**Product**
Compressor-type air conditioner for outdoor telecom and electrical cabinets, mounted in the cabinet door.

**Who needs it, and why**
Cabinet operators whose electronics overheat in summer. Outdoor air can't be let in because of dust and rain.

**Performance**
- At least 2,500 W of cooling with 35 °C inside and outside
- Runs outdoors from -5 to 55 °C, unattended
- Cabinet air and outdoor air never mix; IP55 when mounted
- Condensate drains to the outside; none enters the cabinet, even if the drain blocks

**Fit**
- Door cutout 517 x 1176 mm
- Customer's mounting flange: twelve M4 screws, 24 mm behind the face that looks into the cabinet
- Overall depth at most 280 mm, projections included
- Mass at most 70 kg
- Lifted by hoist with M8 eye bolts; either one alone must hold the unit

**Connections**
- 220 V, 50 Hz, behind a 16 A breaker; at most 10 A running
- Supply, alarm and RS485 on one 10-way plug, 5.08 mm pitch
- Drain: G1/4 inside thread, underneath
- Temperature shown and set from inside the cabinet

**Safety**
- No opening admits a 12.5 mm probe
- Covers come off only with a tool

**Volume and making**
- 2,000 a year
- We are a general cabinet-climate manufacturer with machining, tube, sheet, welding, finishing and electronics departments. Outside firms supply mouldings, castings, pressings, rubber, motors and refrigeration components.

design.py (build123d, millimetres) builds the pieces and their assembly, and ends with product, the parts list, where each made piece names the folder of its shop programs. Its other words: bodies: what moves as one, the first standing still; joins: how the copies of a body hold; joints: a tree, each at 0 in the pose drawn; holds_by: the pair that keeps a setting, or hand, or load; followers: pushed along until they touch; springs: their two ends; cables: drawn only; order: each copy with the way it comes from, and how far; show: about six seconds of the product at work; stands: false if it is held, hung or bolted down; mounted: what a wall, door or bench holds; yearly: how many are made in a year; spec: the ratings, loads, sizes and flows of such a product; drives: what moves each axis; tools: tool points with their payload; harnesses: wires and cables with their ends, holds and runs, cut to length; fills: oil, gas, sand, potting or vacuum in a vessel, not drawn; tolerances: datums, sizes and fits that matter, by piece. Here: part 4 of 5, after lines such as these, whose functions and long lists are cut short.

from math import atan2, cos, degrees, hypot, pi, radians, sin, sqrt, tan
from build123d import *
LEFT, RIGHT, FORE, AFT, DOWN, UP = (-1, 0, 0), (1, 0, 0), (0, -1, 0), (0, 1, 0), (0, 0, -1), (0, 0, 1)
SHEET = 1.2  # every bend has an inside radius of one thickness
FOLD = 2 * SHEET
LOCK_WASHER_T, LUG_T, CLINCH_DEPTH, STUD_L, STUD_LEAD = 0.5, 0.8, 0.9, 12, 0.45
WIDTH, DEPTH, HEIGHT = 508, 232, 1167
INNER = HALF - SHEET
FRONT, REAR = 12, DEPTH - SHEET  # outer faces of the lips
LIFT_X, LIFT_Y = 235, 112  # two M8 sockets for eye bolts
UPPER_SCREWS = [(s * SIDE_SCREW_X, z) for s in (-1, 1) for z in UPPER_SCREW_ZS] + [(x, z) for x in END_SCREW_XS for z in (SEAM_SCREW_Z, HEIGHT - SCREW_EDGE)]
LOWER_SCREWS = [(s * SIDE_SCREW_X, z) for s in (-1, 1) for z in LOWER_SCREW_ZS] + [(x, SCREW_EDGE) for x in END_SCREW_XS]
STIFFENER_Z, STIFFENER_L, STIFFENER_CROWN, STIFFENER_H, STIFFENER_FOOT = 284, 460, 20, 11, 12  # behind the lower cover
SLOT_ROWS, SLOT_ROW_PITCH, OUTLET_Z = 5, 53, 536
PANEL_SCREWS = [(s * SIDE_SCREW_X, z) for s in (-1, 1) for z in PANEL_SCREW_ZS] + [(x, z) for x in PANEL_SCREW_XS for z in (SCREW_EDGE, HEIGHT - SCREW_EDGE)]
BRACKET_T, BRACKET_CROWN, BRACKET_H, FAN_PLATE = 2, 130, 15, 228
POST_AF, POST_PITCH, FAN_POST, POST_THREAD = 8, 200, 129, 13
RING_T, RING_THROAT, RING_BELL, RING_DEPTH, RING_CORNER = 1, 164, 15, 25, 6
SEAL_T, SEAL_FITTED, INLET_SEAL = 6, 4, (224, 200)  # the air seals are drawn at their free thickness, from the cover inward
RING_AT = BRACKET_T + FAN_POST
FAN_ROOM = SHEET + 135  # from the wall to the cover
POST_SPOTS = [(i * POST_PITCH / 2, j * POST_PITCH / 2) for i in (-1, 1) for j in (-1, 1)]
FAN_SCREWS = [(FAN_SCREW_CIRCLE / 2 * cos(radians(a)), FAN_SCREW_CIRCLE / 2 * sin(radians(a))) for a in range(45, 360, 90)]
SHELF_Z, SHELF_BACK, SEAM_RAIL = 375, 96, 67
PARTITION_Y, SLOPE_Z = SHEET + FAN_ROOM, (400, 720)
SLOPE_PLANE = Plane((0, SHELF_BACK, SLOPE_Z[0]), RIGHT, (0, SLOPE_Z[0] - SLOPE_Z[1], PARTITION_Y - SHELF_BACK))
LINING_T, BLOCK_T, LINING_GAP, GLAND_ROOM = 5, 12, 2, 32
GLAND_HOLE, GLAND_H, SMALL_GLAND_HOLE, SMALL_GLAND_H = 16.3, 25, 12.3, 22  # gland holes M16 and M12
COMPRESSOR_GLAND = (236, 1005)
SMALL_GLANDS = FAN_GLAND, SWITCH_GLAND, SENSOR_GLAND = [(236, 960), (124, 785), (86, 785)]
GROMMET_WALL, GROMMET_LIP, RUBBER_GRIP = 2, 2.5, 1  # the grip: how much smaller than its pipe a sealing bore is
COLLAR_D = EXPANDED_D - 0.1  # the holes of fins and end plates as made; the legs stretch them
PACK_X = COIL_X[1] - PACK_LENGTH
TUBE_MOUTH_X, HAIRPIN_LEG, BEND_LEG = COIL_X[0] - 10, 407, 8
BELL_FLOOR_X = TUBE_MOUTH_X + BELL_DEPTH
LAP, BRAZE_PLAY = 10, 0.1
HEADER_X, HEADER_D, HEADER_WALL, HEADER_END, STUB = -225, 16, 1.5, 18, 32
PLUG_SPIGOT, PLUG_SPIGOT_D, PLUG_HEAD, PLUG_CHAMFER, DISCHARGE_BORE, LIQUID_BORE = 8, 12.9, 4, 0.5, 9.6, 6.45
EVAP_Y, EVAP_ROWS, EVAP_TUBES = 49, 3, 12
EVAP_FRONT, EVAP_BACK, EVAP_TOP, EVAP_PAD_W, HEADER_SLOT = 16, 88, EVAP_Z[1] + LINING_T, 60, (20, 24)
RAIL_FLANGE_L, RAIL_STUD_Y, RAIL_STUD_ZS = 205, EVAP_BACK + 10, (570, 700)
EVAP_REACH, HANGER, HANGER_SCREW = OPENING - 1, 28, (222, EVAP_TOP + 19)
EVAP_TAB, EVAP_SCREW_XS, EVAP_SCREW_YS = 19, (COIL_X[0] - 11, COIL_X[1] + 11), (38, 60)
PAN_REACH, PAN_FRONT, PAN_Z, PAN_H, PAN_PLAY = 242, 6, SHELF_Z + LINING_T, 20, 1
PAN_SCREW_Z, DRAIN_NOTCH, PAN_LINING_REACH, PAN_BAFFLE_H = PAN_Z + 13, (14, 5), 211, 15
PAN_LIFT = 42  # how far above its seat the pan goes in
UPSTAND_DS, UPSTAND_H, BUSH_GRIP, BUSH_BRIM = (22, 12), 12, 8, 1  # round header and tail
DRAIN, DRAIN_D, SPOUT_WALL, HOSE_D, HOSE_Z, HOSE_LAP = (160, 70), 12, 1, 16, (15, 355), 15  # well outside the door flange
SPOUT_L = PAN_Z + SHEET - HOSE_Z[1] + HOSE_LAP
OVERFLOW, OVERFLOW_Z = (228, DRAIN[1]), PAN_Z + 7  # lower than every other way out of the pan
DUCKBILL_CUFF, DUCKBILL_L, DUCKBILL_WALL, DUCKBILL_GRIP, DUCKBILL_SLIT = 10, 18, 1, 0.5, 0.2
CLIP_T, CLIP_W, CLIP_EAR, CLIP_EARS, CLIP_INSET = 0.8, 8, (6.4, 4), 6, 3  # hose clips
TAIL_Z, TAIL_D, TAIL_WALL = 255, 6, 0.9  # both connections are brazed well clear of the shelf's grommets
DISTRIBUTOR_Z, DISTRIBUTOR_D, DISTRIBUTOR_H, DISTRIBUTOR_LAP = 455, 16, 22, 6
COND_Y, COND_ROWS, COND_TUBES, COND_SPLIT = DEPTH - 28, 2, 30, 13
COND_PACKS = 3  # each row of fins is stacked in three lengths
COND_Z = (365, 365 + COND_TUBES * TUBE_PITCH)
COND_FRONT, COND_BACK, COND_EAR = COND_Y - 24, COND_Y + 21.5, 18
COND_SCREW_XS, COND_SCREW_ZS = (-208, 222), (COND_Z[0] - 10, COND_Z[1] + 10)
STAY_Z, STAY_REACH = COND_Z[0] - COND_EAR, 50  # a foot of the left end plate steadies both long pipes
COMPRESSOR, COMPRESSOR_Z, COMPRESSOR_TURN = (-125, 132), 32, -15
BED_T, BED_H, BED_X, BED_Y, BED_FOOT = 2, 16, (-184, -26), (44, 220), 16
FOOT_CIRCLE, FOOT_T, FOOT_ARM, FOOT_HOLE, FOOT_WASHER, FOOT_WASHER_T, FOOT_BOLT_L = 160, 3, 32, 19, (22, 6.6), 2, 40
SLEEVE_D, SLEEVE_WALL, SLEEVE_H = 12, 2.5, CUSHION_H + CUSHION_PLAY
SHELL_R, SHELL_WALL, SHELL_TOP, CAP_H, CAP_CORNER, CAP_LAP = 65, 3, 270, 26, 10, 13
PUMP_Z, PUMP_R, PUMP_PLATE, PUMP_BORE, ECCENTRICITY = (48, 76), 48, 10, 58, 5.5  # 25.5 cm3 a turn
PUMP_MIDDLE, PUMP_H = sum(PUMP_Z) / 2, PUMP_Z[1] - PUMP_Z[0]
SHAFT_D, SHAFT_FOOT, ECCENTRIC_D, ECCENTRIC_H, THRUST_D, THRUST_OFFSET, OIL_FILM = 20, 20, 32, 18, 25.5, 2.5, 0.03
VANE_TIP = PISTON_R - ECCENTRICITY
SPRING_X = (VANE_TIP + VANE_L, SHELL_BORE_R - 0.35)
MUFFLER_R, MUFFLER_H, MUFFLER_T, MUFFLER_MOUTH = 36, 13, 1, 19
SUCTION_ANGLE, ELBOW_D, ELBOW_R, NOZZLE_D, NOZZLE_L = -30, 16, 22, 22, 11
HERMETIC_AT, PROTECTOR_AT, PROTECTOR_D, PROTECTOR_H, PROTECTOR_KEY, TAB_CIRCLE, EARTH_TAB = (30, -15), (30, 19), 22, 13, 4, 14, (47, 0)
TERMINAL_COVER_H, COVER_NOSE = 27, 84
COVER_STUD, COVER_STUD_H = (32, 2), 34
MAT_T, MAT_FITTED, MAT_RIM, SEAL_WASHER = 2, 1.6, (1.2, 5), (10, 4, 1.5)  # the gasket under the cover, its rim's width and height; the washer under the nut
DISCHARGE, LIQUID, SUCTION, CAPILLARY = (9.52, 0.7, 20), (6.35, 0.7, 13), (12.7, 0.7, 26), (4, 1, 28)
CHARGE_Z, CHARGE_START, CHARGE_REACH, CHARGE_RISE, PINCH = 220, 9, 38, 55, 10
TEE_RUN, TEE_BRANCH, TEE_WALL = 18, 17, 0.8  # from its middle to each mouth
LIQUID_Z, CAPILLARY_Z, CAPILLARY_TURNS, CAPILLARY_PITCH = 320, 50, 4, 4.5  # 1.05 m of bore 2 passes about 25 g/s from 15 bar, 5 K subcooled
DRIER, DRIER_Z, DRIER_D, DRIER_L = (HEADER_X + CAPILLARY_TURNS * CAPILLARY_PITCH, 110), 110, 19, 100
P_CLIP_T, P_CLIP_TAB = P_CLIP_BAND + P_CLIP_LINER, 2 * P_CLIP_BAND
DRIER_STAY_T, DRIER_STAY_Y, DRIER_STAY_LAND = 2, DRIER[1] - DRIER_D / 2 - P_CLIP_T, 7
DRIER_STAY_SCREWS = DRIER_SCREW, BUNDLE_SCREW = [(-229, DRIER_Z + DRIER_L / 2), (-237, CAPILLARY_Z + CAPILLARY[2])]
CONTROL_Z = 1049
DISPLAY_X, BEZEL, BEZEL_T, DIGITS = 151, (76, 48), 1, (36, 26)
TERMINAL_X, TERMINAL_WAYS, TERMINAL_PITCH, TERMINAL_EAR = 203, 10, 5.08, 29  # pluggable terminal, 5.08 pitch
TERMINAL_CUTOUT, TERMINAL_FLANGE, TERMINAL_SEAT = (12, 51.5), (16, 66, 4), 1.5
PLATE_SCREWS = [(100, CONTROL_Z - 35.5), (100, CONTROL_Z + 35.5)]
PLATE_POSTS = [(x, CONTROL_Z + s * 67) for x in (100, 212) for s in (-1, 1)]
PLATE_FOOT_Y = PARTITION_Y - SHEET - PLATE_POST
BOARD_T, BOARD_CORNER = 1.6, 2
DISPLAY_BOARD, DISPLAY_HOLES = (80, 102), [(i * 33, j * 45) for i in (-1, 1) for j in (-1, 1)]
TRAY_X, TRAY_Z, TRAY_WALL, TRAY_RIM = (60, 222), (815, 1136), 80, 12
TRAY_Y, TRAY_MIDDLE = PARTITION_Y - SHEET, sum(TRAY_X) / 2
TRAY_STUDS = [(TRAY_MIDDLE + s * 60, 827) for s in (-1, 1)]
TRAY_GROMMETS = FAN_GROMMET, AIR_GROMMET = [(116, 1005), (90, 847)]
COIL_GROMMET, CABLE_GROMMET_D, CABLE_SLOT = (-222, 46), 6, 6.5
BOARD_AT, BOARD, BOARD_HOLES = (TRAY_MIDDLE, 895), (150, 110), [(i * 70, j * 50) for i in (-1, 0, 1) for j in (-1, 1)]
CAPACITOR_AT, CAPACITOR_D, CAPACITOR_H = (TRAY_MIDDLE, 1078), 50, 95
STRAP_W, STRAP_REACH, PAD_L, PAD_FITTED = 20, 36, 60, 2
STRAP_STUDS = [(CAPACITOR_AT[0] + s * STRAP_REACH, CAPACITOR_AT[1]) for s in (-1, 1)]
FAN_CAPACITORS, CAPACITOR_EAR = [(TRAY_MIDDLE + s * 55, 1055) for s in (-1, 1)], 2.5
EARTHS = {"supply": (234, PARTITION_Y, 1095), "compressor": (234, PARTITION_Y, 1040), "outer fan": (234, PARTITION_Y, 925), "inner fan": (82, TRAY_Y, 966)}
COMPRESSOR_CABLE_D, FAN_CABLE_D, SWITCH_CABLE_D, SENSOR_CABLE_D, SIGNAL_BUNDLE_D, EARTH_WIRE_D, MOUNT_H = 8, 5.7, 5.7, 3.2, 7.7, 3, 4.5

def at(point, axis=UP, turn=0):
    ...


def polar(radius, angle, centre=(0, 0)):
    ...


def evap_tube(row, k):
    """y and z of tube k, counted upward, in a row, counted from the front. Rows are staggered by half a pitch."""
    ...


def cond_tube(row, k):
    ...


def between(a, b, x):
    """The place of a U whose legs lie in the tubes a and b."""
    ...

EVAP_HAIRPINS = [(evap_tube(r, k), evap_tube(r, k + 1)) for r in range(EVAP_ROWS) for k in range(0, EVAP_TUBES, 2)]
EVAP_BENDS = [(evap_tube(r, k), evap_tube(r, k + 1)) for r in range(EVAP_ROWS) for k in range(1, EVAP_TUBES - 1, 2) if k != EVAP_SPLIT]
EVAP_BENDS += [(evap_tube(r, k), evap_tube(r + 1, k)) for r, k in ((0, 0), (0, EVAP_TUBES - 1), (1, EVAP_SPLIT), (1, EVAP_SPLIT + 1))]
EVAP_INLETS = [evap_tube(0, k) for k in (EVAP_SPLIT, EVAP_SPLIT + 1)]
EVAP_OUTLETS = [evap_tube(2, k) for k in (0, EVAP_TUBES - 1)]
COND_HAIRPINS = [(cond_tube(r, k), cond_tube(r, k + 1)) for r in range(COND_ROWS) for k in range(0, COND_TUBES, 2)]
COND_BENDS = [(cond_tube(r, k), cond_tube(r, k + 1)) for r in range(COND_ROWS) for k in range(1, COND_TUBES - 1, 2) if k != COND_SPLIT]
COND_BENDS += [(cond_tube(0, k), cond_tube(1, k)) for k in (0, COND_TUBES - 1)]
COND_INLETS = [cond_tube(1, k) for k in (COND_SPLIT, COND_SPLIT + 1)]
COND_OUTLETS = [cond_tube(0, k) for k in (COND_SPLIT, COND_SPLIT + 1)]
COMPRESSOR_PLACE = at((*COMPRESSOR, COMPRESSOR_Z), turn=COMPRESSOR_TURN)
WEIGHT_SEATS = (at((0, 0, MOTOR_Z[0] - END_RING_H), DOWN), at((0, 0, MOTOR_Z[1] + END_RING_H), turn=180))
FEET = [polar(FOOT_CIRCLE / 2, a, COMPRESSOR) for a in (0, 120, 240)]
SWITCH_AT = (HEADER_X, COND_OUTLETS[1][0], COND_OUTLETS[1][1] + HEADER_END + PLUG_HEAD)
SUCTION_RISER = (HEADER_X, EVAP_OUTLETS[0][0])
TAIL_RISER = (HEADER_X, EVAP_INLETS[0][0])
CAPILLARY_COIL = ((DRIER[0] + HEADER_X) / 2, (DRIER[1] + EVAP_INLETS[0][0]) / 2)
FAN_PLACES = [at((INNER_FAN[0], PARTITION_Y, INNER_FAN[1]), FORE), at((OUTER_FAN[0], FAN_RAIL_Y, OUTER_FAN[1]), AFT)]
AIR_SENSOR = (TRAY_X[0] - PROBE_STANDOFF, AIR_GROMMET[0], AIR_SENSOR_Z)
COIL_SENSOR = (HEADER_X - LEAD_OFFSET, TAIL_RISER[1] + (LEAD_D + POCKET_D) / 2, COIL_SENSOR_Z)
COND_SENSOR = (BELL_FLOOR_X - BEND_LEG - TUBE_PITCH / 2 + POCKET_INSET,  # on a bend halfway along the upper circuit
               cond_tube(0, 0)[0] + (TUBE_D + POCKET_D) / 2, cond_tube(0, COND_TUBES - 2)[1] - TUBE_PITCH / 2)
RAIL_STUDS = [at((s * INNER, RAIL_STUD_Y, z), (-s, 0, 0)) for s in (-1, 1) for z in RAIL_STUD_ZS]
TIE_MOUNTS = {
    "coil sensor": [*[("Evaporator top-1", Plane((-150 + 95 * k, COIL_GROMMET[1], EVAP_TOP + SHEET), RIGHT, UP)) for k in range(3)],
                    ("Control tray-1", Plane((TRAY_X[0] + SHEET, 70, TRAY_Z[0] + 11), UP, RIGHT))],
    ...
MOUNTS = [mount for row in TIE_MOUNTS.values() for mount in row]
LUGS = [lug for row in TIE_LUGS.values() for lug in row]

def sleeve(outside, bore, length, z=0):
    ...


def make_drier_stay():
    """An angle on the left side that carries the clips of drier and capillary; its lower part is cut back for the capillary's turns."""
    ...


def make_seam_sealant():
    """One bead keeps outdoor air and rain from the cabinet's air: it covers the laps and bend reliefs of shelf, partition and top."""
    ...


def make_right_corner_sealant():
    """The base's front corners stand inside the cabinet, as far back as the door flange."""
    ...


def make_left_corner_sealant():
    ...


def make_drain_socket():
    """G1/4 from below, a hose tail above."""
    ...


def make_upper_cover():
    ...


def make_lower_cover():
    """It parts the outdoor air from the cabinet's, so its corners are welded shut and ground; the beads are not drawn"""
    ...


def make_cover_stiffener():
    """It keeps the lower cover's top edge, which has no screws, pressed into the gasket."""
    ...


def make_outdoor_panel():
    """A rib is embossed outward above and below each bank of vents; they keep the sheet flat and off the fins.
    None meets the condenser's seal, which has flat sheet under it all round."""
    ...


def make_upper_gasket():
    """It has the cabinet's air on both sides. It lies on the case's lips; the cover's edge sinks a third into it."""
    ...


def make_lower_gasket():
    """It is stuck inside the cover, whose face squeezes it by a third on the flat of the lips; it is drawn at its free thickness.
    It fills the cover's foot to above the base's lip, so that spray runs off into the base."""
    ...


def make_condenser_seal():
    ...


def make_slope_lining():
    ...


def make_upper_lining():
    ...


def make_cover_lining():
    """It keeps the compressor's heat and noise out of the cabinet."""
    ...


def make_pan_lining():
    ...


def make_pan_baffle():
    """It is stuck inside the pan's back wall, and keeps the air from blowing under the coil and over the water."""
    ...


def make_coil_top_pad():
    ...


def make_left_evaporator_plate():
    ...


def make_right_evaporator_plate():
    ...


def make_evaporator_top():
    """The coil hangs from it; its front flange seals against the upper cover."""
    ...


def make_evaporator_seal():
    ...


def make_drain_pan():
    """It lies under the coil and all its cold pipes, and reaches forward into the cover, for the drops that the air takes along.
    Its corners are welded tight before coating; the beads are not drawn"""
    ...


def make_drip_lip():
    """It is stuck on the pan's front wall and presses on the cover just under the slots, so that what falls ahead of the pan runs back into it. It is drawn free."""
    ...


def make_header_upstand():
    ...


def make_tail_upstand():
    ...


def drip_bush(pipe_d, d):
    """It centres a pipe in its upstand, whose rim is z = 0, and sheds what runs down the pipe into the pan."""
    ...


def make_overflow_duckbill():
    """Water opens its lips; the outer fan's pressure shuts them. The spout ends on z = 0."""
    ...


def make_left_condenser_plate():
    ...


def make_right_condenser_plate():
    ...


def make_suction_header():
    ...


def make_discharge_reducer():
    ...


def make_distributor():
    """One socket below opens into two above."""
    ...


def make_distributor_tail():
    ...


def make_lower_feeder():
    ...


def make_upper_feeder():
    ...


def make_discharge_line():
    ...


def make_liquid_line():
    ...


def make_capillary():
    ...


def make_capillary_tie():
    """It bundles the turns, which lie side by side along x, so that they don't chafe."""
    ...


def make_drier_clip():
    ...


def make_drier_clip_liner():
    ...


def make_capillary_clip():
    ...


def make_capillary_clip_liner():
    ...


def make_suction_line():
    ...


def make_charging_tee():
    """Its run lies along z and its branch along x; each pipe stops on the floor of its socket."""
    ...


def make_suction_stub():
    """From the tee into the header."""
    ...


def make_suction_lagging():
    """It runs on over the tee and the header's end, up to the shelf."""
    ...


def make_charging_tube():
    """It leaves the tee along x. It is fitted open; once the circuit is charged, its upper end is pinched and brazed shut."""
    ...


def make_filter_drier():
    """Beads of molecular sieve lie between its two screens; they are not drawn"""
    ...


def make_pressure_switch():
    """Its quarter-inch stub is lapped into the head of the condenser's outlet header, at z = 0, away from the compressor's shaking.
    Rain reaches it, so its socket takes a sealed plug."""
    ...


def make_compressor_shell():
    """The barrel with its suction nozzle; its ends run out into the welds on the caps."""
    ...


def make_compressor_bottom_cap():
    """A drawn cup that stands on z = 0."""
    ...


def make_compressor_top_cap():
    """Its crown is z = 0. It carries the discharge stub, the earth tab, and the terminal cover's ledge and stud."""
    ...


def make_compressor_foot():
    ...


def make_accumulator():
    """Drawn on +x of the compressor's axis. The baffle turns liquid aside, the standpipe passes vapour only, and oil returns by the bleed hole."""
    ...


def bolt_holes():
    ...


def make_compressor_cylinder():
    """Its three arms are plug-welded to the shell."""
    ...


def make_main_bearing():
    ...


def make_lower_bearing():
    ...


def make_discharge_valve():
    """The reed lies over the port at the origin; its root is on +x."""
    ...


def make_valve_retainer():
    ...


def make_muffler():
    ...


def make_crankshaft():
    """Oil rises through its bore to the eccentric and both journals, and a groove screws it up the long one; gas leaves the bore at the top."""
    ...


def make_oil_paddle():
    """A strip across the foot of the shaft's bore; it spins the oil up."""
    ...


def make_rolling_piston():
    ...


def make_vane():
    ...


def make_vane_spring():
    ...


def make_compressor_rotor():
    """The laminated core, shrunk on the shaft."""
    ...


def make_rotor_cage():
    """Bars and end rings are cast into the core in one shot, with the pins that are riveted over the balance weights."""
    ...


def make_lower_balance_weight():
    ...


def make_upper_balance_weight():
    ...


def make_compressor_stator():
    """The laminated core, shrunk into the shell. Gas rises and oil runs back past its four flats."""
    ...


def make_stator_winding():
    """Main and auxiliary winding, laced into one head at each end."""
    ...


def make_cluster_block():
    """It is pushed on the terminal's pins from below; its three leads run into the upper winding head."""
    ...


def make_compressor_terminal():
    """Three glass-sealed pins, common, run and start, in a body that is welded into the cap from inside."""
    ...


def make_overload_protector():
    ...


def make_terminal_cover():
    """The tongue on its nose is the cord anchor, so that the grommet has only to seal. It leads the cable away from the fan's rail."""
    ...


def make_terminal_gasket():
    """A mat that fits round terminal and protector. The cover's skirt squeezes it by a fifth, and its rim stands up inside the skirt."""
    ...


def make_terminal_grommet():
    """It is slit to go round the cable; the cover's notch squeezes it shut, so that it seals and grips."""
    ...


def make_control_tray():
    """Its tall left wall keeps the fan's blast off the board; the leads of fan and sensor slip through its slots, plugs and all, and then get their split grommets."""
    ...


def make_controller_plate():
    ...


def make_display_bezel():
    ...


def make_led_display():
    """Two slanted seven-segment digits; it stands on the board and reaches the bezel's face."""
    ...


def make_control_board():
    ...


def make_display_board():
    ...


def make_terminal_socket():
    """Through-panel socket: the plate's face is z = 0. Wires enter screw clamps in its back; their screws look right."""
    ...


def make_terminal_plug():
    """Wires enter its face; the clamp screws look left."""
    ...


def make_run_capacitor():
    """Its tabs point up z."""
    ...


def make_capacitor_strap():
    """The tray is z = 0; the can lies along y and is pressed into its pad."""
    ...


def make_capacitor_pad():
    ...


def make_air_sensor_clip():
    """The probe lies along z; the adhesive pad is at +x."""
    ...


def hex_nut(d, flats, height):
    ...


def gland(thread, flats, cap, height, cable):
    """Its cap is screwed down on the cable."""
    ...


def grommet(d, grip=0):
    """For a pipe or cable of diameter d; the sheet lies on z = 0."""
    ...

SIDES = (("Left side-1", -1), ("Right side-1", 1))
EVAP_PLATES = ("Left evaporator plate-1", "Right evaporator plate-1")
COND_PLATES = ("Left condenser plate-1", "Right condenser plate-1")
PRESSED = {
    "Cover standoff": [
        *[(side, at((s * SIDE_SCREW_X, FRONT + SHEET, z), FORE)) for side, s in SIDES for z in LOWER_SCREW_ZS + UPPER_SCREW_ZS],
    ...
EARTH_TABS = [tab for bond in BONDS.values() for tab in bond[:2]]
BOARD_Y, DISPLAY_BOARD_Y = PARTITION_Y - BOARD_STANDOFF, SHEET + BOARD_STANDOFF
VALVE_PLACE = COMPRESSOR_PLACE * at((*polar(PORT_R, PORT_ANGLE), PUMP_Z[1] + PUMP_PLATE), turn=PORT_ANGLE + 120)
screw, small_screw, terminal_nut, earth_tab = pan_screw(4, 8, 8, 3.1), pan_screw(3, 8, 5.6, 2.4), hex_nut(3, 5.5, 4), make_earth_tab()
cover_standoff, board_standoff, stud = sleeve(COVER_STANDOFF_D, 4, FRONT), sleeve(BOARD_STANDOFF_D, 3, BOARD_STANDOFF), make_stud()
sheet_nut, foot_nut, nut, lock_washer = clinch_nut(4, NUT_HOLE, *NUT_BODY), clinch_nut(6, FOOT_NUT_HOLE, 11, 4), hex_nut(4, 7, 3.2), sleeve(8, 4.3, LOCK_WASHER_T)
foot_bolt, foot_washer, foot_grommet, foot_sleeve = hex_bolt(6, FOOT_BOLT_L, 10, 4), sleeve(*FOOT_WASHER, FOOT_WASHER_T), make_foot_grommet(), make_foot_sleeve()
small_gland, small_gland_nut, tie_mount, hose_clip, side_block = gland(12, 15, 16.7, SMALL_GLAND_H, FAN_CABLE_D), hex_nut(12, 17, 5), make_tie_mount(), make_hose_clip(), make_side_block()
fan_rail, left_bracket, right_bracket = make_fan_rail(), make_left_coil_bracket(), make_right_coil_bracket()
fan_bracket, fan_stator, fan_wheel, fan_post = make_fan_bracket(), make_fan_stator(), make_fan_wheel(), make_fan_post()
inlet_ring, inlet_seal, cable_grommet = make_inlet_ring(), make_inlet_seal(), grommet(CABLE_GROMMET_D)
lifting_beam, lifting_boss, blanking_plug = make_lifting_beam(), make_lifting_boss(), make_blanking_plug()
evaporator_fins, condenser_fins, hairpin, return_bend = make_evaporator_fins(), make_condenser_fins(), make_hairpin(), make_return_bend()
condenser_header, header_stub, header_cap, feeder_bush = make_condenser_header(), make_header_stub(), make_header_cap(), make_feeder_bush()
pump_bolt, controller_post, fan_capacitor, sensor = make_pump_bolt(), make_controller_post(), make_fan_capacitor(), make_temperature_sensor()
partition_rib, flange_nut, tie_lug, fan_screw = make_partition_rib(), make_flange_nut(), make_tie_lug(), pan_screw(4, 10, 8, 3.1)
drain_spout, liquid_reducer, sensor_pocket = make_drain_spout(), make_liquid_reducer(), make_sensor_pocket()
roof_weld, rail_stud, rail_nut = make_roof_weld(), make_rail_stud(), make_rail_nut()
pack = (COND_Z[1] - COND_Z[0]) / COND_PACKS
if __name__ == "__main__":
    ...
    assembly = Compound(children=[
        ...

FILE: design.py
        *[place * rail_stud for place in RAIL_STUDS],  # Rail stud
        *[place * Pos(Z=SHEET) * rail_nut for place in RAIL_STUDS],  # Rail nut
        *[at((-INNER, COND_FRONT, z)) * left_bracket for z in COND_SCREW_ZS],  # Left coil bracket
        *[at((INNER, COND_FRONT, z), DOWN, 180) * right_bracket for z in COND_SCREW_ZS],  # Right coil bracket
        Location() * make_drier_stay(),  # Drier stay-1
        at((*DRAIN, 0)) * make_drain_socket(),  # Drain socket-1
        at((0, LIFT_Y, HEIGHT - SHEET)) * lifting_beam,  # Lifting beam-1
        *[at((s * LIFT_X, LIFT_Y, HEIGHT), DOWN) * lifting_boss for s in (-1, 1)],  # Lifting boss
        *[at((s * LIFT_X, LIFT_Y, HEIGHT)) * blanking_plug for s in (-1, 1)],  # Blanking plug
        *[place * cover_standoff for _, place in PRESSED["Cover standoff"]],  # Cover standoff
        *[place * sheet_nut for _, place in PRESSED["Clinch nut"]],  # Clinch nut
        *[place * flange_nut for _, place in PRESSED["Flange nut"]],  # Flange nut
        *[place * foot_nut for _, place in PRESSED["Foot nut"]],  # Foot nut
        *[place * stud for _, place in PRESSED["Stud"]],  # Stud
        *[place * stud for _, place in PRESSED["Earth stud"]],  # Earth stud
        *[place * board_standoff for _, place in PRESSED["Board standoff"]],  # Board standoff
        *[at(point, way) * earth_tab for _, point, way in EARTH_TABS],  # Earth tab
        *[Location(plane) * tie_lug for _, plane in LUGS],  # Tie lug
        Location() * make_seam_sealant(),  # Seam sealant-1
        Location() * make_left_corner_sealant(),  # Left corner sealant-1
        Location() * make_right_corner_sealant(),  # Right corner sealant-1

        Location() * make_upper_cover(),  # Upper cover-1
        Location() * make_lower_cover(),  # Lower cover-1
        at((0, SHEET, STIFFENER_Z), AFT) * make_cover_stiffener(),  # Cover stiffener-1
        Location() * make_outdoor_panel(),  # Outdoor panel-1
        *[at((x, 0, z), FORE) * screw for x, z in UPPER_SCREWS + PLATE_SCREWS + LOWER_SCREWS],  # Cover screw
        *[at((x, DEPTH, z), AFT) * screw for x, z in PANEL_SCREWS],  # Panel screw
        Location() * make_upper_gasket(),  # Upper gasket-1
        Location() * make_lower_gasket(),  # Lower gasket-1
        Location() * make_condenser_seal(),  # Condenser seal-1
        Location(SLOPE_PLANE) * make_slope_lining(),  # Slope lining-1
        Location() * make_upper_lining(),  # Upper lining-1
        Location() * make_pan_lining(),  # Pan lining-1
        Location() * make_cover_lining(),  # Cover lining-1
        *[at((x, FRONT + FOLD, EVAP_TOP + SHEET - BLOCK_T)) * side_block for x in (-INNER, EVAP_REACH)],  # Side block

        *[fan * fan_bracket for fan in FAN_PLACES],  # Fan bracket
        *[fan * Pos(Z=BRACKET_H) * fan_stator for fan in FAN_PLACES],  # Fan stator
        *[fan * Pos(Z=BRACKET_H) * fan_wheel for fan in FAN_PLACES],  # Fan wheel
        *[fan * at((*spot, BRACKET_H - BRACKET_T), DOWN) * lock_washer for fan in FAN_PLACES for spot in FAN_SCREWS],  # Fan lock washer
        *[fan * at((*spot, BRACKET_H - BRACKET_T - LOCK_WASHER_T), DOWN) * fan_screw for fan in FAN_PLACES for spot in FAN_SCREWS],  # Fan screw
        *[fan * at((*spot, BRACKET_T)) * fan_post for fan in FAN_PLACES for spot in POST_SPOTS],  # Fan post
        *[fan * Pos(Z=RING_AT) * inlet_ring for fan in FAN_PLACES],  # Inlet ring
        *[fan * Pos(Z=FAN_ROOM - SEAL_T) * inlet_seal for fan in FAN_PLACES],  # Inlet seal
        *[fan * at((*spot, RING_AT + RING_T)) * screw for fan in FAN_PLACES for spot in POST_SPOTS],  # Inlet screw

        *[at((PACK_X, evap_tube(row, 0)[0], OUTLET_Z), RIGHT, 180 * (row + 1)) * evaporator_fins for row in range(EVAP_ROWS)],  # Evaporator fins
        *[at((PACK_X, cond_tube(row, 0)[0], COND_Z[0] + (k + 0.5) * pack), RIGHT, 180 * row) * condenser_fins for row in range(COND_ROWS) for k in range(COND_PACKS)],  # Condenser fins
        *[between(*pair, TUBE_MOUTH_X) * hairpin for pair in EVAP_HAIRPINS + COND_HAIRPINS],  # Hairpin
        *[between(*pair, BELL_FLOOR_X) * Rot(X=180) * return_bend for pair in EVAP_BENDS + COND_BENDS],  # Return bend
        Location() * make_left_evaporator_plate(),  # Left evaporator plate-1
        Location() * make_right_evaporator_plate(),  # Right evaporator plate-1
        Location() * make_left_condenser_plate(),  # Left condenser plate-1
        Location() * make_right_condenser_plate(),  # Right condenser plate-1

        *[at((BELL_FLOOR_X, *tube), LEFT) * header_stub for tube in EVAP_OUTLETS + COND_INLETS + COND_OUTLETS],  # Header stub
        at((*SUCTION_RISER, TAIL_Z)) * make_suction_header(),  # Suction header-1
        *[at((HEADER_X, y, z - HEADER_END)) * condenser_header for y, z in (COND_INLETS[0], COND_OUTLETS[0])],  # Condenser header
        *[at((HEADER_X, y, z + HEADER_END), DOWN) * header_cap for y, z in (EVAP_OUTLETS[1], COND_INLETS[1])],  # Header cap
        at((HEADER_X, COND_INLETS[0][0], COND_INLETS[0][1] - HEADER_END)) * make_discharge_reducer(),  # Discharge reducer-1
        at((HEADER_X, COND_OUTLETS[0][0], COND_OUTLETS[0][1] - HEADER_END)) * liquid_reducer,  # Liquid reducer-1
        at(SWITCH_AT, DOWN) * Pos(Z=PLUG_HEAD) * liquid_reducer,  # Liquid reducer-2
        *[at((BELL_FLOOR_X, *tube), LEFT) * feeder_bush for tube in EVAP_INLETS],  # Feeder bush
        Location() * make_lower_feeder(),  # Lower feeder-1
        Location() * make_upper_feeder(),  # Upper feeder-1
        *[at(point) * sensor_pocket for point in (COIL_SENSOR, COND_SENSOR)],  # Sensor pocket
        at((*TAIL_RISER, DISTRIBUTOR_Z)) * make_distributor(),  # Distributor-1
        at((*TAIL_RISER, TAIL_Z)) * make_distributor_tail(),  # Distributor tail-1
        Location() * make_evaporator_top(),  # Evaporator top-1
        Location() * make_coil_top_pad(),  # Coil top pad-1
        Location() * make_evaporator_seal(),  # Evaporator seal-1
        *[at((x, y, EVAP_TOP + SHEET)) * screw for x in EVAP_SCREW_XS for y in EVAP_SCREW_YS],  # Coil top screw
        *[at((s * HANGER_SCREW[0], EVAP_BACK - SHEET, HANGER_SCREW[1]), FORE) * screw for s in (-1, 1)],  # Evaporator screw
        *[at((x, COND_FRONT + SHEET, z), AFT) * screw for x in COND_SCREW_XS for z in COND_SCREW_ZS],  # Condenser screw

        Location() * make_drain_pan(),  # Drain pan-1
        Location() * make_drip_lip(),  # Drip lip-1
        Location() * make_pan_baffle(),  # Pan baffle-1
        *[at((*spot, top - SPOUT_L)) * drain_spout for spot, top in ((DRAIN, PAN_Z + SHEET), (OVERFLOW, OVERFLOW_Z))],  # Drain spout
        at((*OVERFLOW, OVERFLOW_Z - SPOUT_L)) * make_overflow_duckbill(),  # Overflow duckbill-1
        at((*SUCTION_RISER, PAN_Z)) * make_header_upstand(),  # Header upstand-1
        at((*TAIL_RISER, PAN_Z)) * make_tail_upstand(),  # Tail upstand-1
        at((*SUCTION_RISER, PAN_Z + UPSTAND_H)) * drip_bush(HEADER_D, UPSTAND_DS[0]),  # Header drip bush-1
        at((*TAIL_RISER, PAN_Z + UPSTAND_H)) * drip_bush(TAIL_D, UPSTAND_DS[1]),  # Tail drip bush-1
        *[at((x, PAN_FRONT, PAN_SCREW_Z), FORE) * screw for x in EVAP_SCREW_XS],  # Pan screw
        at((*DRAIN, HOSE_Z[0])) * sleeve(HOSE_D, DRAIN_D - RUBBER_GRIP, HOSE_Z[1] - HOSE_Z[0]),  # Drain hose-1
        *[at((*DRAIN, z)) * hose_clip for z in (HOSE_Z[0] + CLIP_INSET, HOSE_Z[1] - CLIP_INSET - CLIP_W)],  # Hose clip
        *[at((*spot, SHELF_Z - SHEET)) * grommet(DRAIN_D, RUBBER_GRIP) for spot in (DRAIN, OVERFLOW)],  # Drain grommet
        at((*SUCTION_RISER, SHELF_Z - SHEET)) * grommet(HEADER_D, RUBBER_GRIP),  # Suction grommet-1
        at((*TAIL_RISER, SHELF_Z - SHEET)) * grommet(TAIL_D, RUBBER_GRIP),  # Liquid grommet-1

        COMPRESSOR_PLACE * make_compressor_shell(),  # Compressor shell-1
        COMPRESSOR_PLACE * make_compressor_foot(),  # Compressor foot-1
        COMPRESSOR_PLACE * Pos(Z=FOOT_T) * make_compressor_bottom_cap(),  # Compressor bottom cap-1
        COMPRESSOR_PLACE * Pos(Z=SHELL_TOP) * make_compressor_top_cap(),  # Compressor top cap-1
        COMPRESSOR_PLACE * Rot(Z=SUCTION_ANGLE) * make_accumulator(),  # Accumulator-1
        COMPRESSOR_PLACE * make_compressor_stator(),  # Compressor stator-1
        COMPRESSOR_PLACE * make_stator_winding(),  # Stator winding-1
        COMPRESSOR_PLACE * make_cluster_block(),  # Cluster block-1
        COMPRESSOR_PLACE * make_compressor_rotor(),  # Compressor rotor-1
        COMPRESSOR_PLACE * make_rotor_cage(),  # Rotor cage-1
        COMPRESSOR_PLACE * WEIGHT_SEATS[0] * make_lower_balance_weight(),  # Lower balance weight-1
        COMPRESSOR_PLACE * WEIGHT_SEATS[1] * make_upper_balance_weight(),  # Upper balance weight-1
        COMPRESSOR_PLACE * make_crankshaft(),  # Crankshaft-1
        COMPRESSOR_PLACE * Pos(Z=SHAFT_FOOT) * make_oil_paddle(),  # Oil paddle-1
        COMPRESSOR_PLACE * make_compressor_cylinder(),  # Compressor cylinder-1
        COMPRESSOR_PLACE * Pos(Z=PUMP_Z[1]) * make_main_bearing(),  # Main bearing-1
        COMPRESSOR_PLACE * Pos(Z=PUMP_Z[0]) * make_lower_bearing(),  # Lower bearing-1
        COMPRESSOR_PLACE * Pos(-ECCENTRICITY, 0, PUMP_Z[0] + OIL_FILM) * make_rolling_piston(),  # Rolling piston-1
        COMPRESSOR_PLACE * Pos(VANE_TIP, 0, PUMP_MIDDLE) * make_vane(),  # Vane-1
        COMPRESSOR_PLACE * at((SPRING_X[0], 0, PUMP_MIDDLE), RIGHT) * make_vane_spring(),  # Vane spring-1
        VALVE_PLACE * make_discharge_valve(),  # Discharge valve-1
        VALVE_PLACE * make_valve_retainer(),  # Valve retainer-1
        COMPRESSOR_PLACE * Pos(Z=PUMP_Z[1] + PUMP_PLATE) * make_muffler(),  # Muffler-1
        *[COMPRESSOR_PLACE * at((*spot, PUMP_Z[1] + PUMP_PLATE + MUFFLER_T)) * pump_bolt for spot in bolt_holes()],  # Pump bolt
        COMPRESSOR_PLACE * Pos(*HERMETIC_AT, SHELL_TOP) * make_compressor_terminal(),  # Compressor terminal-1
        COMPRESSOR_PLACE * Pos(*PROTECTOR_AT, SHELL_TOP) * make_overload_protector(),  # Overload protector-1
        COMPRESSOR_PLACE * Pos(Z=SHELL_TOP) * make_terminal_cover(),  # Terminal cover-1
        COMPRESSOR_PLACE * Pos(Z=SHELL_TOP) * make_terminal_gasket(),  # Terminal gasket-1
        COMPRESSOR_PLACE * Pos(Z=SHELL_TOP) * make_terminal_grommet(),  # Terminal grommet-1
        COMPRESSOR_PLACE * Pos(*COVER_STUD, SHELL_TOP + TERMINAL_COVER_H) * sleeve(*SEAL_WASHER),  # Terminal cover washer-1
        COMPRESSOR_PLACE * Pos(*COVER_STUD, SHELL_TOP + TERMINAL_COVER_H + SEAL_WASHER[2]) * nut,  # Terminal cover nut-1
        *[at((*foot, BED_H)) * foot_grommet for foot in FEET],  # Foot grommet
        *[at((*foot, BED_H)) * foot_sleeve for foot in FEET],  # Foot sleeve
        *[at((*foot, BED_H + SLEEVE_H)) * foot_washer for foot in FEET],  # Foot washer
        *[at((*foot, BED_H + SLEEVE_H + FOOT_WASHER_T)) * foot_bolt for foot in FEET],  # Foot bolt

        Location() * make_discharge_line(),  # Discharge line-1
        at(SWITCH_AT, turn=90) * make_pressure_switch(),  # Pressure switch-1
        Location() * make_liquid_line(),  # Liquid line-1
        at((*DRIER, DRIER_Z)) * make_filter_drier(),  # Filter drier-1
        Location() * make_capillary(),  # Capillary-1
        at((*CAPILLARY_COIL, CAPILLARY_Z + 2 * CAPILLARY[2])) * make_capillary_tie(),  # Capillary tie-1
        Location() * make_drier_clip(),  # Drier clip-1
        Location() * make_drier_clip_liner(),  # Drier clip liner-1
        Location() * make_capillary_clip(),  # Capillary clip-1
        Location() * make_capillary_clip_liner(),  # Capillary clip liner-1
        *[at((x, DRIER_STAY_Y + P_CLIP_TAB, z), AFT) * screw for x, z in DRIER_STAY_SCREWS],  # Clip screw
        Location() * make_suction_line(),  # Suction line-1
        at((*SUCTION_RISER, CHARGE_Z)) * make_charging_tee(),  # Charging tee-1
        at((*SUCTION_RISER, CHARGE_Z + TEE_RUN - LAP)) * make_suction_stub(),  # Suction stub-1
        Location() * make_suction_lagging(),  # Suction lagging-1
        at((*SUCTION_RISER, CHARGE_Z)) * make_charging_tube(),  # Charging tube-1
        at((HEADER_X, COND_INLETS[0][0], STAY_Z)) * grommet(DISCHARGE[0]),  # Discharge stay grommet-1
        at((HEADER_X, COND_OUTLETS[0][0], STAY_Z)) * grommet(LIQUID[0]),  # Liquid stay grommet-1

        Location() * make_control_tray(),  # Control tray-1
        at((BOARD_AT[0], BOARD_Y, BOARD_AT[1]), FORE) * make_control_board(),  # Control board-1
        *[at((BOARD_AT[0] + x, BOARD_Y - BOARD_T, BOARD_AT[1] + z), FORE) * small_screw for x, z in BOARD_HOLES],  # Board screw
        at((CAPACITOR_AT[0], TRAY_Y, CAPACITOR_AT[1]), FORE) * make_capacitor_pad(),  # Capacitor pad-1
        at((CAPACITOR_AT[0], TRAY_Y - PAD_FITTED - CAPACITOR_D / 2, CAPACITOR_AT[1]), DOWN) * make_run_capacitor(),  # Run capacitor-1
        at((CAPACITOR_AT[0], TRAY_Y, CAPACITOR_AT[1]), FORE) * make_capacitor_strap(),  # Capacitor strap-1
        *[at((x, TRAY_Y, z), FORE) * fan_capacitor for x, z in FAN_CAPACITORS],  # Fan capacitor
        *[at((x, TRAY_Y - grip, z), FORE) * nut for spots, grip in ((STRAP_STUDS, SHEET), (FAN_CAPACITORS, CAPACITOR_EAR)) for x, z in spots],  # Capacitor nut
        *[at((x, TRAY_Y, z), FORE) * lock_washer for x, z in TRAY_STUDS],  # Tray washer
        *[at((x, TRAY_Y - LOCK_WASHER_T, z), FORE) * nut for x, z in TRAY_STUDS],  # Tray nut
        *[at(seat, FORE) * lock_washer for seat in EARTHS.values()],  # Earth washer
        *[at(seat, FORE) * Pos(Z=LOCK_WASHER_T + LUG_T) * nut for seat in EARTHS.values()],  # Earth nut
        at((TRAY_X[0] + SHEET, *FAN_GROMMET), LEFT) * cable_grommet,  # Cable grommet-1
        at((TRAY_X[0] + SHEET, *AIR_GROMMET), LEFT) * cable_grommet,  # Cable grommet-2
        at((*COIL_GROMMET, EVAP_TOP)) * cable_grommet,  # Cable grommet-3
        *[at((x, TRAY_Y, z), FORE) * controller_post for x, z in PLATE_POSTS],  # Controller post
        Location() * make_controller_plate(),  # Controller plate-1
        *[at((x, PLATE_FOOT_Y - SHEET, z), FORE) * screw for x, z in PLATE_POSTS],  # Controller screw
        at((DISPLAY_X, SHEET, CONTROL_Z), FORE) * make_display_bezel(),  # Display bezel-1
        at((DISPLAY_X, DISPLAY_BOARD_Y + BOARD_T, CONTROL_Z), FORE) * make_display_board(),  # Display board-1
        at((DISPLAY_X, DISPLAY_BOARD_Y, CONTROL_Z), FORE) * make_led_display(),  # LED display-1
        *[at((DISPLAY_X + x, DISPLAY_BOARD_Y + BOARD_T, CONTROL_Z + z), AFT) * small_screw for x, z in DISPLAY_HOLES],  # Display screw
        at((TERMINAL_X, SHEET, CONTROL_Z), FORE) * make_terminal_socket(),  # Terminal socket-1
        at((TERMINAL_X, SHEET - TERMINAL_FLANGE[2], CONTROL_Z), FORE) * make_terminal_plug(),  # Terminal plug-1
        *[at((TERMINAL_X, SHEET - TERMINAL_SEAT, CONTROL_Z + s * TERMINAL_EAR), FORE) * small_screw for s in (-1, 1)],  # Terminal screw
        *[at((TERMINAL_X, FOLD, CONTROL_Z + s * TERMINAL_EAR), AFT) * terminal_nut for s in (-1, 1)],  # Terminal nut
        at(AIR_SENSOR) * make_air_sensor_clip(),  # Air sensor clip-1
        at(AIR_SENSOR, DOWN) * sensor,  # Temperature sensor-1
        at(COIL_SENSOR) * sensor,  # Temperature sensor-2
        at(COND_SENSOR, DOWN) * sensor,  # Temperature sensor-3
        at((COMPRESSOR_GLAND[0], PARTITION_Y, COMPRESSOR_GLAND[1]), FORE, 90) * gland(16, 19, 21.2, GLAND_H, COMPRESSOR_CABLE_D),  # Gland-1
        at((COMPRESSOR_GLAND[0], PARTITION_Y + SHEET, COMPRESSOR_GLAND[1]), AFT, 90) * hex_nut(16, 22, 5),  # Gland nut-1
        *[at((x, PARTITION_Y, z), FORE, 90) * small_gland for x, z in (FAN_GLAND, SWITCH_GLAND)],  # Small gland
        at((SENSOR_GLAND[0], PARTITION_Y, SENSOR_GLAND[1]), FORE, 90) * gland(12, 15, 16.7, SMALL_GLAND_H, SENSOR_CABLE_D),  # Sensor gland-1
        *[at((x, PARTITION_Y + SHEET, z), AFT, 90) * small_gland_nut for x, z in SMALL_GLANDS],  # Small gland nut
        *[Location(plane) * tie_mount for _, plane in MOUNTS],  # Tie mount
    ])


# ======================================================================== Product

PAINT = "#cfd3d2 paint"  # light grey powder, RAL 7035
GALVANISED = "galvanised steel DX51D"
STAINLESS = "stainless steel 304"  # for wet bores and threads, which the powder doesn't reach
FAN = "backward-curved centrifugal fan 250, external-rotor motor 220 V 150 W 2500 rpm, IP55, with thermal contact"
COMPRESSOR_UNIT = "hermetic rotary compressor R134a 25.5 cm3, motor 220 V 930 W 2850 rpm, with accumulator"
COMPRESSOR_PARTS = {  # finish, material, grams
    "Compressor shell": ("black paint", "mild steel S235", 2250),
    "Compressor foot": ("black paint", "mild steel S235", 270),
    "Compressor bottom cap": ("black paint", "mild steel S235", 460),
    "Compressor top cap": ("black paint", "mild steel S235", 490),
    "Accumulator": ("black paint", "mild steel S235", 470),
    "Compressor stator": ("steel", "electrical steel M400-50A", 3950),
    "Stator winding": ("copper", "copper", 1550),
    "Cluster block": ("white plastic", "PBT-GF30", 10),
    "Compressor rotor": ("steel", "electrical steel M400-50A", 1360),
    "Rotor cage": ("aluminium", "aluminium 1050-H14", 210),
    "Lower balance weight": ("brass", "brass CW617N", 152),
    "Upper balance weight": ("brass", "brass CW617N", 40),
    "Crankshaft": ("steel", "ductile iron", 460),
    "Oil paddle": ("steel", "spring steel", 1),
    "Compressor cylinder": ("cast iron", "cast iron", 1170),
    "Main bearing": ("cast iron", "cast iron", 620),
    "Lower bearing": ("cast iron", "cast iron", 540),
    "Rolling piston": ("steel", "cast iron", 186),
    "Vane": ("steel", "high-speed steel M2", 22),
    "Vane spring": ("spring steel", "spring steel", 1),
    "Discharge valve": ("spring steel", "spring steel", 1),
    "Valve retainer": ("steel", "steel DC01", 4),
    "Muffler": ("steel", "steel DC01", 70),
    "Pump bolt": ("blackened steel", "bolt steel 23MnB4", 9),
    "Compressor terminal": ("steel", "mild steel S235", 22),
}
SCREWS = {"Cover screw": 16, "Panel screw": len(PANEL_SCREWS), "Fan screw": 8, "Inlet screw": 8, "Coil top screw": 4, "Evaporator screw": 2, "Condenser screw": 4, "Pan screw": 2, "Controller screw": 4, "Clip screw": 2}
P_CLIPS = {"Drier": "rubber-lined P-clip 19", "Capillary": "rubber-lined P-clip for flat bundles 18 x 4.5"}


def made(material, finish, *names, **more):
    return {name: {"folder": name.lower().replace(" ", "_"), "material": material, "finish": finish, **more} for name in names}


def bought(what, finish, material, grams, **more):
    return {"bought": what, "finish": finish, "material": material, "grams": grams, **more}


def tapped(d, pitch, start, end):
    return {"male": False, "d": d, "pitch": pitch, "from": start, "to": end}


def post_threads(length):
    return [tapped(4, 0.7, (0, 0, 0), (0, 0, POST_THREAD)), tapped(4, 0.7, (0, 0, length), (0, 0, length - POST_THREAD))]


def collar_bands(holes):
    """Every tube hole stays smaller than the expanded tube."""
    return {"features": [{"at": hole, "d": COLLAR_D, "size": [-0.05, 0.05]} for hole in holes]}


def copies(name, count=None, first=1):
    return [f"{name}-{k}" for k in range(first, first + (count or SCREWS[name]))]


def put(what, way=None, travel=30, **more):
    return {"put": [what] if isinstance(what, str) else what, **({"from": way, "travel": travel} if way else {}), **more}


def group(name, *steps):
    return {"group": name, "steps": list(steps)}


def clinched(host):
    """The steps that lay a sheet down, press its nuts, studs and standoffs in, and weld its earth tabs and tie lugs on."""
    lots = {}
    for name, places in PRESSED.items():
        for k, (copy, place) in enumerate(places, 1):
            if copy == host:
                way = place.z_axis.direction * (1 if name.endswith("nut") else -1)
                lots.setdefault((tuple(round(v) for v in way), 4 if name.endswith("nut") else 14), []).append(f"{name}-{k}")
    for k, (copy, _, way) in enumerate(EARTH_TABS, 1):
        if copy == host:
            lots.setdefault((way, 20), []).append(f"Earth tab-{k}")
    for k, (copy, plane) in enumerate(LUGS, 1):
        if copy == host:
            lots.setdefault((tuple(round(v, 4) for v in plane.z_dir), 20), []).append(f"Tie lug-{k}")
    return [put(host), *[put(names, way, travel) for (way, travel), names in lots.items()]]


def fitted(host, way=None, travel=30, **more):
    """A sheet gets its pressed parts aside, and is then put in place."""
    return [group(host.lower(), *clinched(host)), put(f"@{host.lower()}", way, travel, **more)]


def fan_steps(k, way):
    """Fan k goes in from the side that its inlet faces."""
    back = tuple(-v for v in way)
    return [
        group(f"fan {k}", put(f"Fan bracket-{k}"), put([f"Fan stator-{k}", f"Fan wheel-{k}"], way),
              put(copies("Fan lock washer", 4, 4 * k - 3), back, 12), put(copies("Fan screw", 4, 4 * k - 3), back, 12)),
        put(f"@fan {k}", way, 150),
        put(copies("Fan post", 4, 4 * k - 3), way, 150),
        group(f"inlet {k}", put(f"Inlet ring-{k}"), put(f"Inlet seal-{k}", way)),
        put(f"@inlet {k}", way, 50),
        put(copies("Inlet screw", 4, 4 * k - 3), way, 15),
    ]


def mounts_on(host):
    return [f"Tie mount-{k}" for k, (copy, _) in enumerate(MOUNTS, 1) if copy == host]


def on_rail(name, hand):
    return copies(name, len(RAIL_STUD_ZS), 1 + len(RAIL_STUD_ZS) * (hand == "Right"))


def hairpin_of(tube):
    return next(f"Hairpin-{k}" for k, pair in enumerate(EVAP_HAIRPINS + COND_HAIRPINS, 1) if tube in pair)


def in_compressor(x, z):
    return (*polar(x, COMPRESSOR_TURN, COMPRESSOR), COMPRESSOR_Z + z)


EVAP_PINS, COND_PINS = copies("Hairpin", len(EVAP_HAIRPINS)), copies("Hairpin", len(COND_HAIRPINS), len(EVAP_HAIRPINS) + 1)
HEADERS = ("Suction header-1", "Condenser header-1", "Condenser header-2")

# Spot welds, in a jig that holds the sheets by their cover nuts and standoffs, to 0.3; the covers' holes give 0.65 each way.
# Studs, tabs and lugs are stud-welded; bosses, socket, spouts and upstands are welded all round with 309L; the lips are butt-welded where they meet and ground flush.
# Both roof seams are TIG-welded from end to end, on a copper chill bar, and ground flush.
WELDS = [
    *[(part, side) for side, _ in SIDES for part in ("Base-1", "Top-1", "Shelf-1", "Partition-1")],
    *[(f"{hand} {part}", f"{hand} side-1") for hand in ("Left", "Right") for part in ("coil bracket-1", "coil bracket-2")],
    *[(f"Roof weld-{k}", part) for k, side in enumerate(("Right side-1", "Left side-1"), 1) for part in ("Top-1", side)],
    *[(stud, f"{hand} side-1") for hand in ("Left", "Right") for stud in on_rail("Rail stud", hand)],
    *[(rail, part) for rail in copies("Fan rail", 2) for part in ("Base-1", "Shelf-1")],
    ("Partition-1", "Shelf-1"), ("Partition-1", "Top-1"), ("Compressor bed-1", "Base-1"),
    *[(part, "Top-1") for part in ("Lifting beam-1", *copies("Lifting boss", 2))],
    ("Drain socket-1", "Base-1"), ("Cover stiffener-1", "Lower cover-1"), ("Drier stay-1", "Left side-1"),
    *[(rib, "Partition-1") for rib in copies("Partition rib", 2)],
    *[(part, "Drain pan-1") for part in (*copies("Drain spout", 2), "Header upstand-1", "Tail upstand-1")],
    *[(f"Tie lug-{k}", host) for k, (host, _) in enumerate(LUGS, 1)],
    *[(f"Earth tab-{k}", host) for k, (host, _, _) in enumerate(EARTH_TABS, 1)],
]
# Brazed by torch, with nitrogen flowing inside and wet cloths on the switch, the drier and the grommets.
# The joints that close the circuit take a hook burner, and a shield of 6 mm ceramic fibre keeps the case's paint under 120 C.
BRAZES = [
    *[(f"Return bend-{k}", hairpin_of(tube)) for k, pair in enumerate(EVAP_BENDS + COND_BENDS, 1) for tube in pair],
    *[(f"Header stub-{k + 1}", other) for k, tube in enumerate(EVAP_OUTLETS + COND_INLETS + COND_OUTLETS) for other in (hairpin_of(tube), HEADERS[k // 2])],
    *zip((*copies("Header cap", 2), "Liquid reducer-2"), HEADERS),
    *[(f"Feeder bush-{k}", hairpin_of(tube)) for k, tube in enumerate(EVAP_INLETS, 1)],
    *[(lead, other) for k, lead in enumerate(("Lower feeder-1", "Upper feeder-1"), 1) for other in (f"Feeder bush-{k}", "Distributor-1")],
    ("Discharge line-1", "Compressor top cap-1"), ("Pressure switch-1", "Liquid reducer-2"), ("Discharge line-1", "Discharge reducer-1"), ("Discharge reducer-1", "Condenser header-1"),
    ("Liquid reducer-1", "Condenser header-2"), ("Liquid line-1", "Liquid reducer-1"), ("Liquid line-1", "Filter drier-1"),
    ("Capillary-1", "Filter drier-1"), ("Capillary-1", "Distributor tail-1"), ("Distributor tail-1", "Distributor-1"),
    *[(tube, "Charging tee-1") for tube in ("Suction line-1", "Suction stub-1", "Charging tube-1")],
    ("Suction stub-1", "Suction header-1"), ("Suction line-1", "Accumulator-1"), ("Sensor pocket-1", "Upper feeder-1"),
    *[("Sensor pocket-2", f"Return bend-{k}") for k, pair in enumerate(EVAP_BENDS + COND_BENDS, 1) if cond_tube(0, COND_TUBES - 2) in pair],
]
EXPANDED = [
    *[(pin, other) for k, pin in enumerate(EVAP_PINS) for other in (f"Evaporator fins-{2 * k // EVAP_TUBES + 1}", *EVAP_PLATES)],
    *[(pin, other) for k, pin in enumerate(COND_PINS) for other in (f"Condenser fins-{2 * k * COND_PACKS // COND_TUBES + 1}", *COND_PLATES)],
]
# Adhesive backing, on both faces of the capacitor's pad; heat-conducting silicone round the coils' probes; the sealant bonds by itself.
STUCK = [
    *[("Seam sealant-1", part) for part in ("Left side-1", "Right side-1", "Top-1", "Shelf-1", "Partition-1")],
    *[(f"{hand} corner sealant-1", part) for hand in ("Left", "Right") for part in (f"{hand} side-1", "Base-1")],
    *[("Upper gasket-1", part) for part in ("Left side-1", "Right side-1", "Top-1", "Shelf-1")],
    *[(f"Tie mount-{k}", host) for k, (host, _) in enumerate(MOUNTS, 1)],
    ("Condenser seal-1", "Outdoor panel-1"), ("Slope lining-1", "Partition-1"), ("Upper lining-1", "Partition-1"), ("Pan lining-1", "Shelf-1"),
    ("Side block-1", "Left side-1"), ("Side block-2", "Right side-1"), ("Inlet seal-1", "Inlet ring-1"), ("Inlet seal-2", "Inlet ring-2"),
    ("Coil top pad-1", "Evaporator top-1"), ("Evaporator seal-1", "Evaporator top-1"), ("Display bezel-1", "Controller plate-1"), ("Air sensor clip-1", "Control tray-1"),
    ("Capacitor pad-1", "Control tray-1"), ("Capacitor pad-1", "Run capacitor-1"), ("Cover lining-1", "Lower cover-1"), ("Lower gasket-1", "Lower cover-1"),
    ("Temperature sensor-2", "Sensor pocket-1"), ("Temperature sensor-3", "Sensor pocket-2"), ("Drip lip-1", "Drain pan-1"), ("Pan baffle-1", "Drain pan-1"),
]

# The posts, the foot bolts, the inlet screws and the nuts of capacitors and terminal cover are set with medium thread locker.
ORDER = [
    # The case is clinched, welded and coated.
    group("floor", *clinched("Base-1"), *fitted("Compressor bed-1", UP), put("Drain socket-1", UP), *fitted("Fan rail-1", UP), *fitted("Fan rail-2", UP)),
    put("@floor"),
    *fitted("Shelf-1", UP),
    put("Partition-1", AFT),
    *clinched("Partition-1")[1:],
    put(copies("Partition rib", 2), AFT),
    group("roof", *clinched("Top-1"), put("Lifting beam-1", DOWN), put(copies("Lifting boss", 2), DOWN)),
    put("@roof", UP),
    *[step for hand, inward, outward, stays in (("Left", RIGHT, LEFT, ["Drier stay-1"]), ("Right", LEFT, RIGHT, [])) for step in (
        group(f"{hand.lower()} wall", *clinched(f"{hand} side-1"), put(on_rail("Rail stud", hand), inward, 20),
              *[step for angle in (*copies(f"{hand} coil bracket", 2), *stays) for step in fitted(angle, inward)]),
        put(f"@{hand.lower()} wall", outward, 80))],
    put(copies("Roof weld", 2), UP, 10),
    # Its seams are sealed and water-tested while all of them lie open from the front.
    *[put(f"{bead} sealant-1", in_place="poured") for bead in ("Seam", "Left corner", "Right corner")],
    put("Slope lining-1", FORE, 10),
    put("Upper lining-1", FORE, 10),
    *[step for hand, inward in (("Left", RIGHT), ("Right", LEFT)) for step in (
        *fitted(f"{hand} coil rail-1", path=[(30 * inward[0], 0, 0), (0, -110, 0)]),
        put(on_rail("Rail nut", hand), path=[(60 * inward[0], 0, 0), (0, -110, 0)]))],
    put([*copies("Drain grommet", 2), "Suction grommet-1", "Liquid grommet-1"], UP, 10),
    put("Pan lining-1", path=[(0, 0, 25), (0, -100, 0)]),
    put(["Gland-1", *copies("Small gland", 2), "Sensor gland-1"], path=[(0, -15, 0), (-30, 0, 0), (0, -130, 0)]),
    put(["Gland nut-1", *copies("Small gland nut", len(SMALL_GLANDS))], path=[(0, 15, 0), (-30, 0, 0), (0, 95, 0)]),

    *[put(f"Tie mount-{MOUNTS.index(mount) + 1}", path=[tuple(10 * mount[1].z_dir), (-45, 0, 0), (0, out, 0)])
      for name, out in (("signals", -60), ("supply earth", -100), ("compressor earth", -80)) for mount in TIE_MOUNTS[name]],
    group("hose", put("Drain hose-1"), put("Hose clip-1", DOWN), put("Hose clip-2", UP)),
    put("@hose", path=[(0, 0, HOSE_LAP + 1), (0, 205, 0)]),
    # The pan goes in through the notches in the sides' lips, and its spouts are lowered into their grommets.
    group("pan", put("Drain pan-1"), put([*copies("Drain spout", 2), "Header upstand-1", "Tail upstand-1"], DOWN), put(["Header drip bush-1", "Tail drip bush-1"], UP),
          put("Pan baffle-1", path=[(0, -10, 0), (0, 0, 30)])),
    put("@pan", path=[(0, 0, PAN_LIFT), (0, -100, 0)]),
    put("Overflow duckbill-1", path=[(0, 0, -DUCKBILL_CUFF - 2), (-10, 0, -50), (0, -100, 0)]),
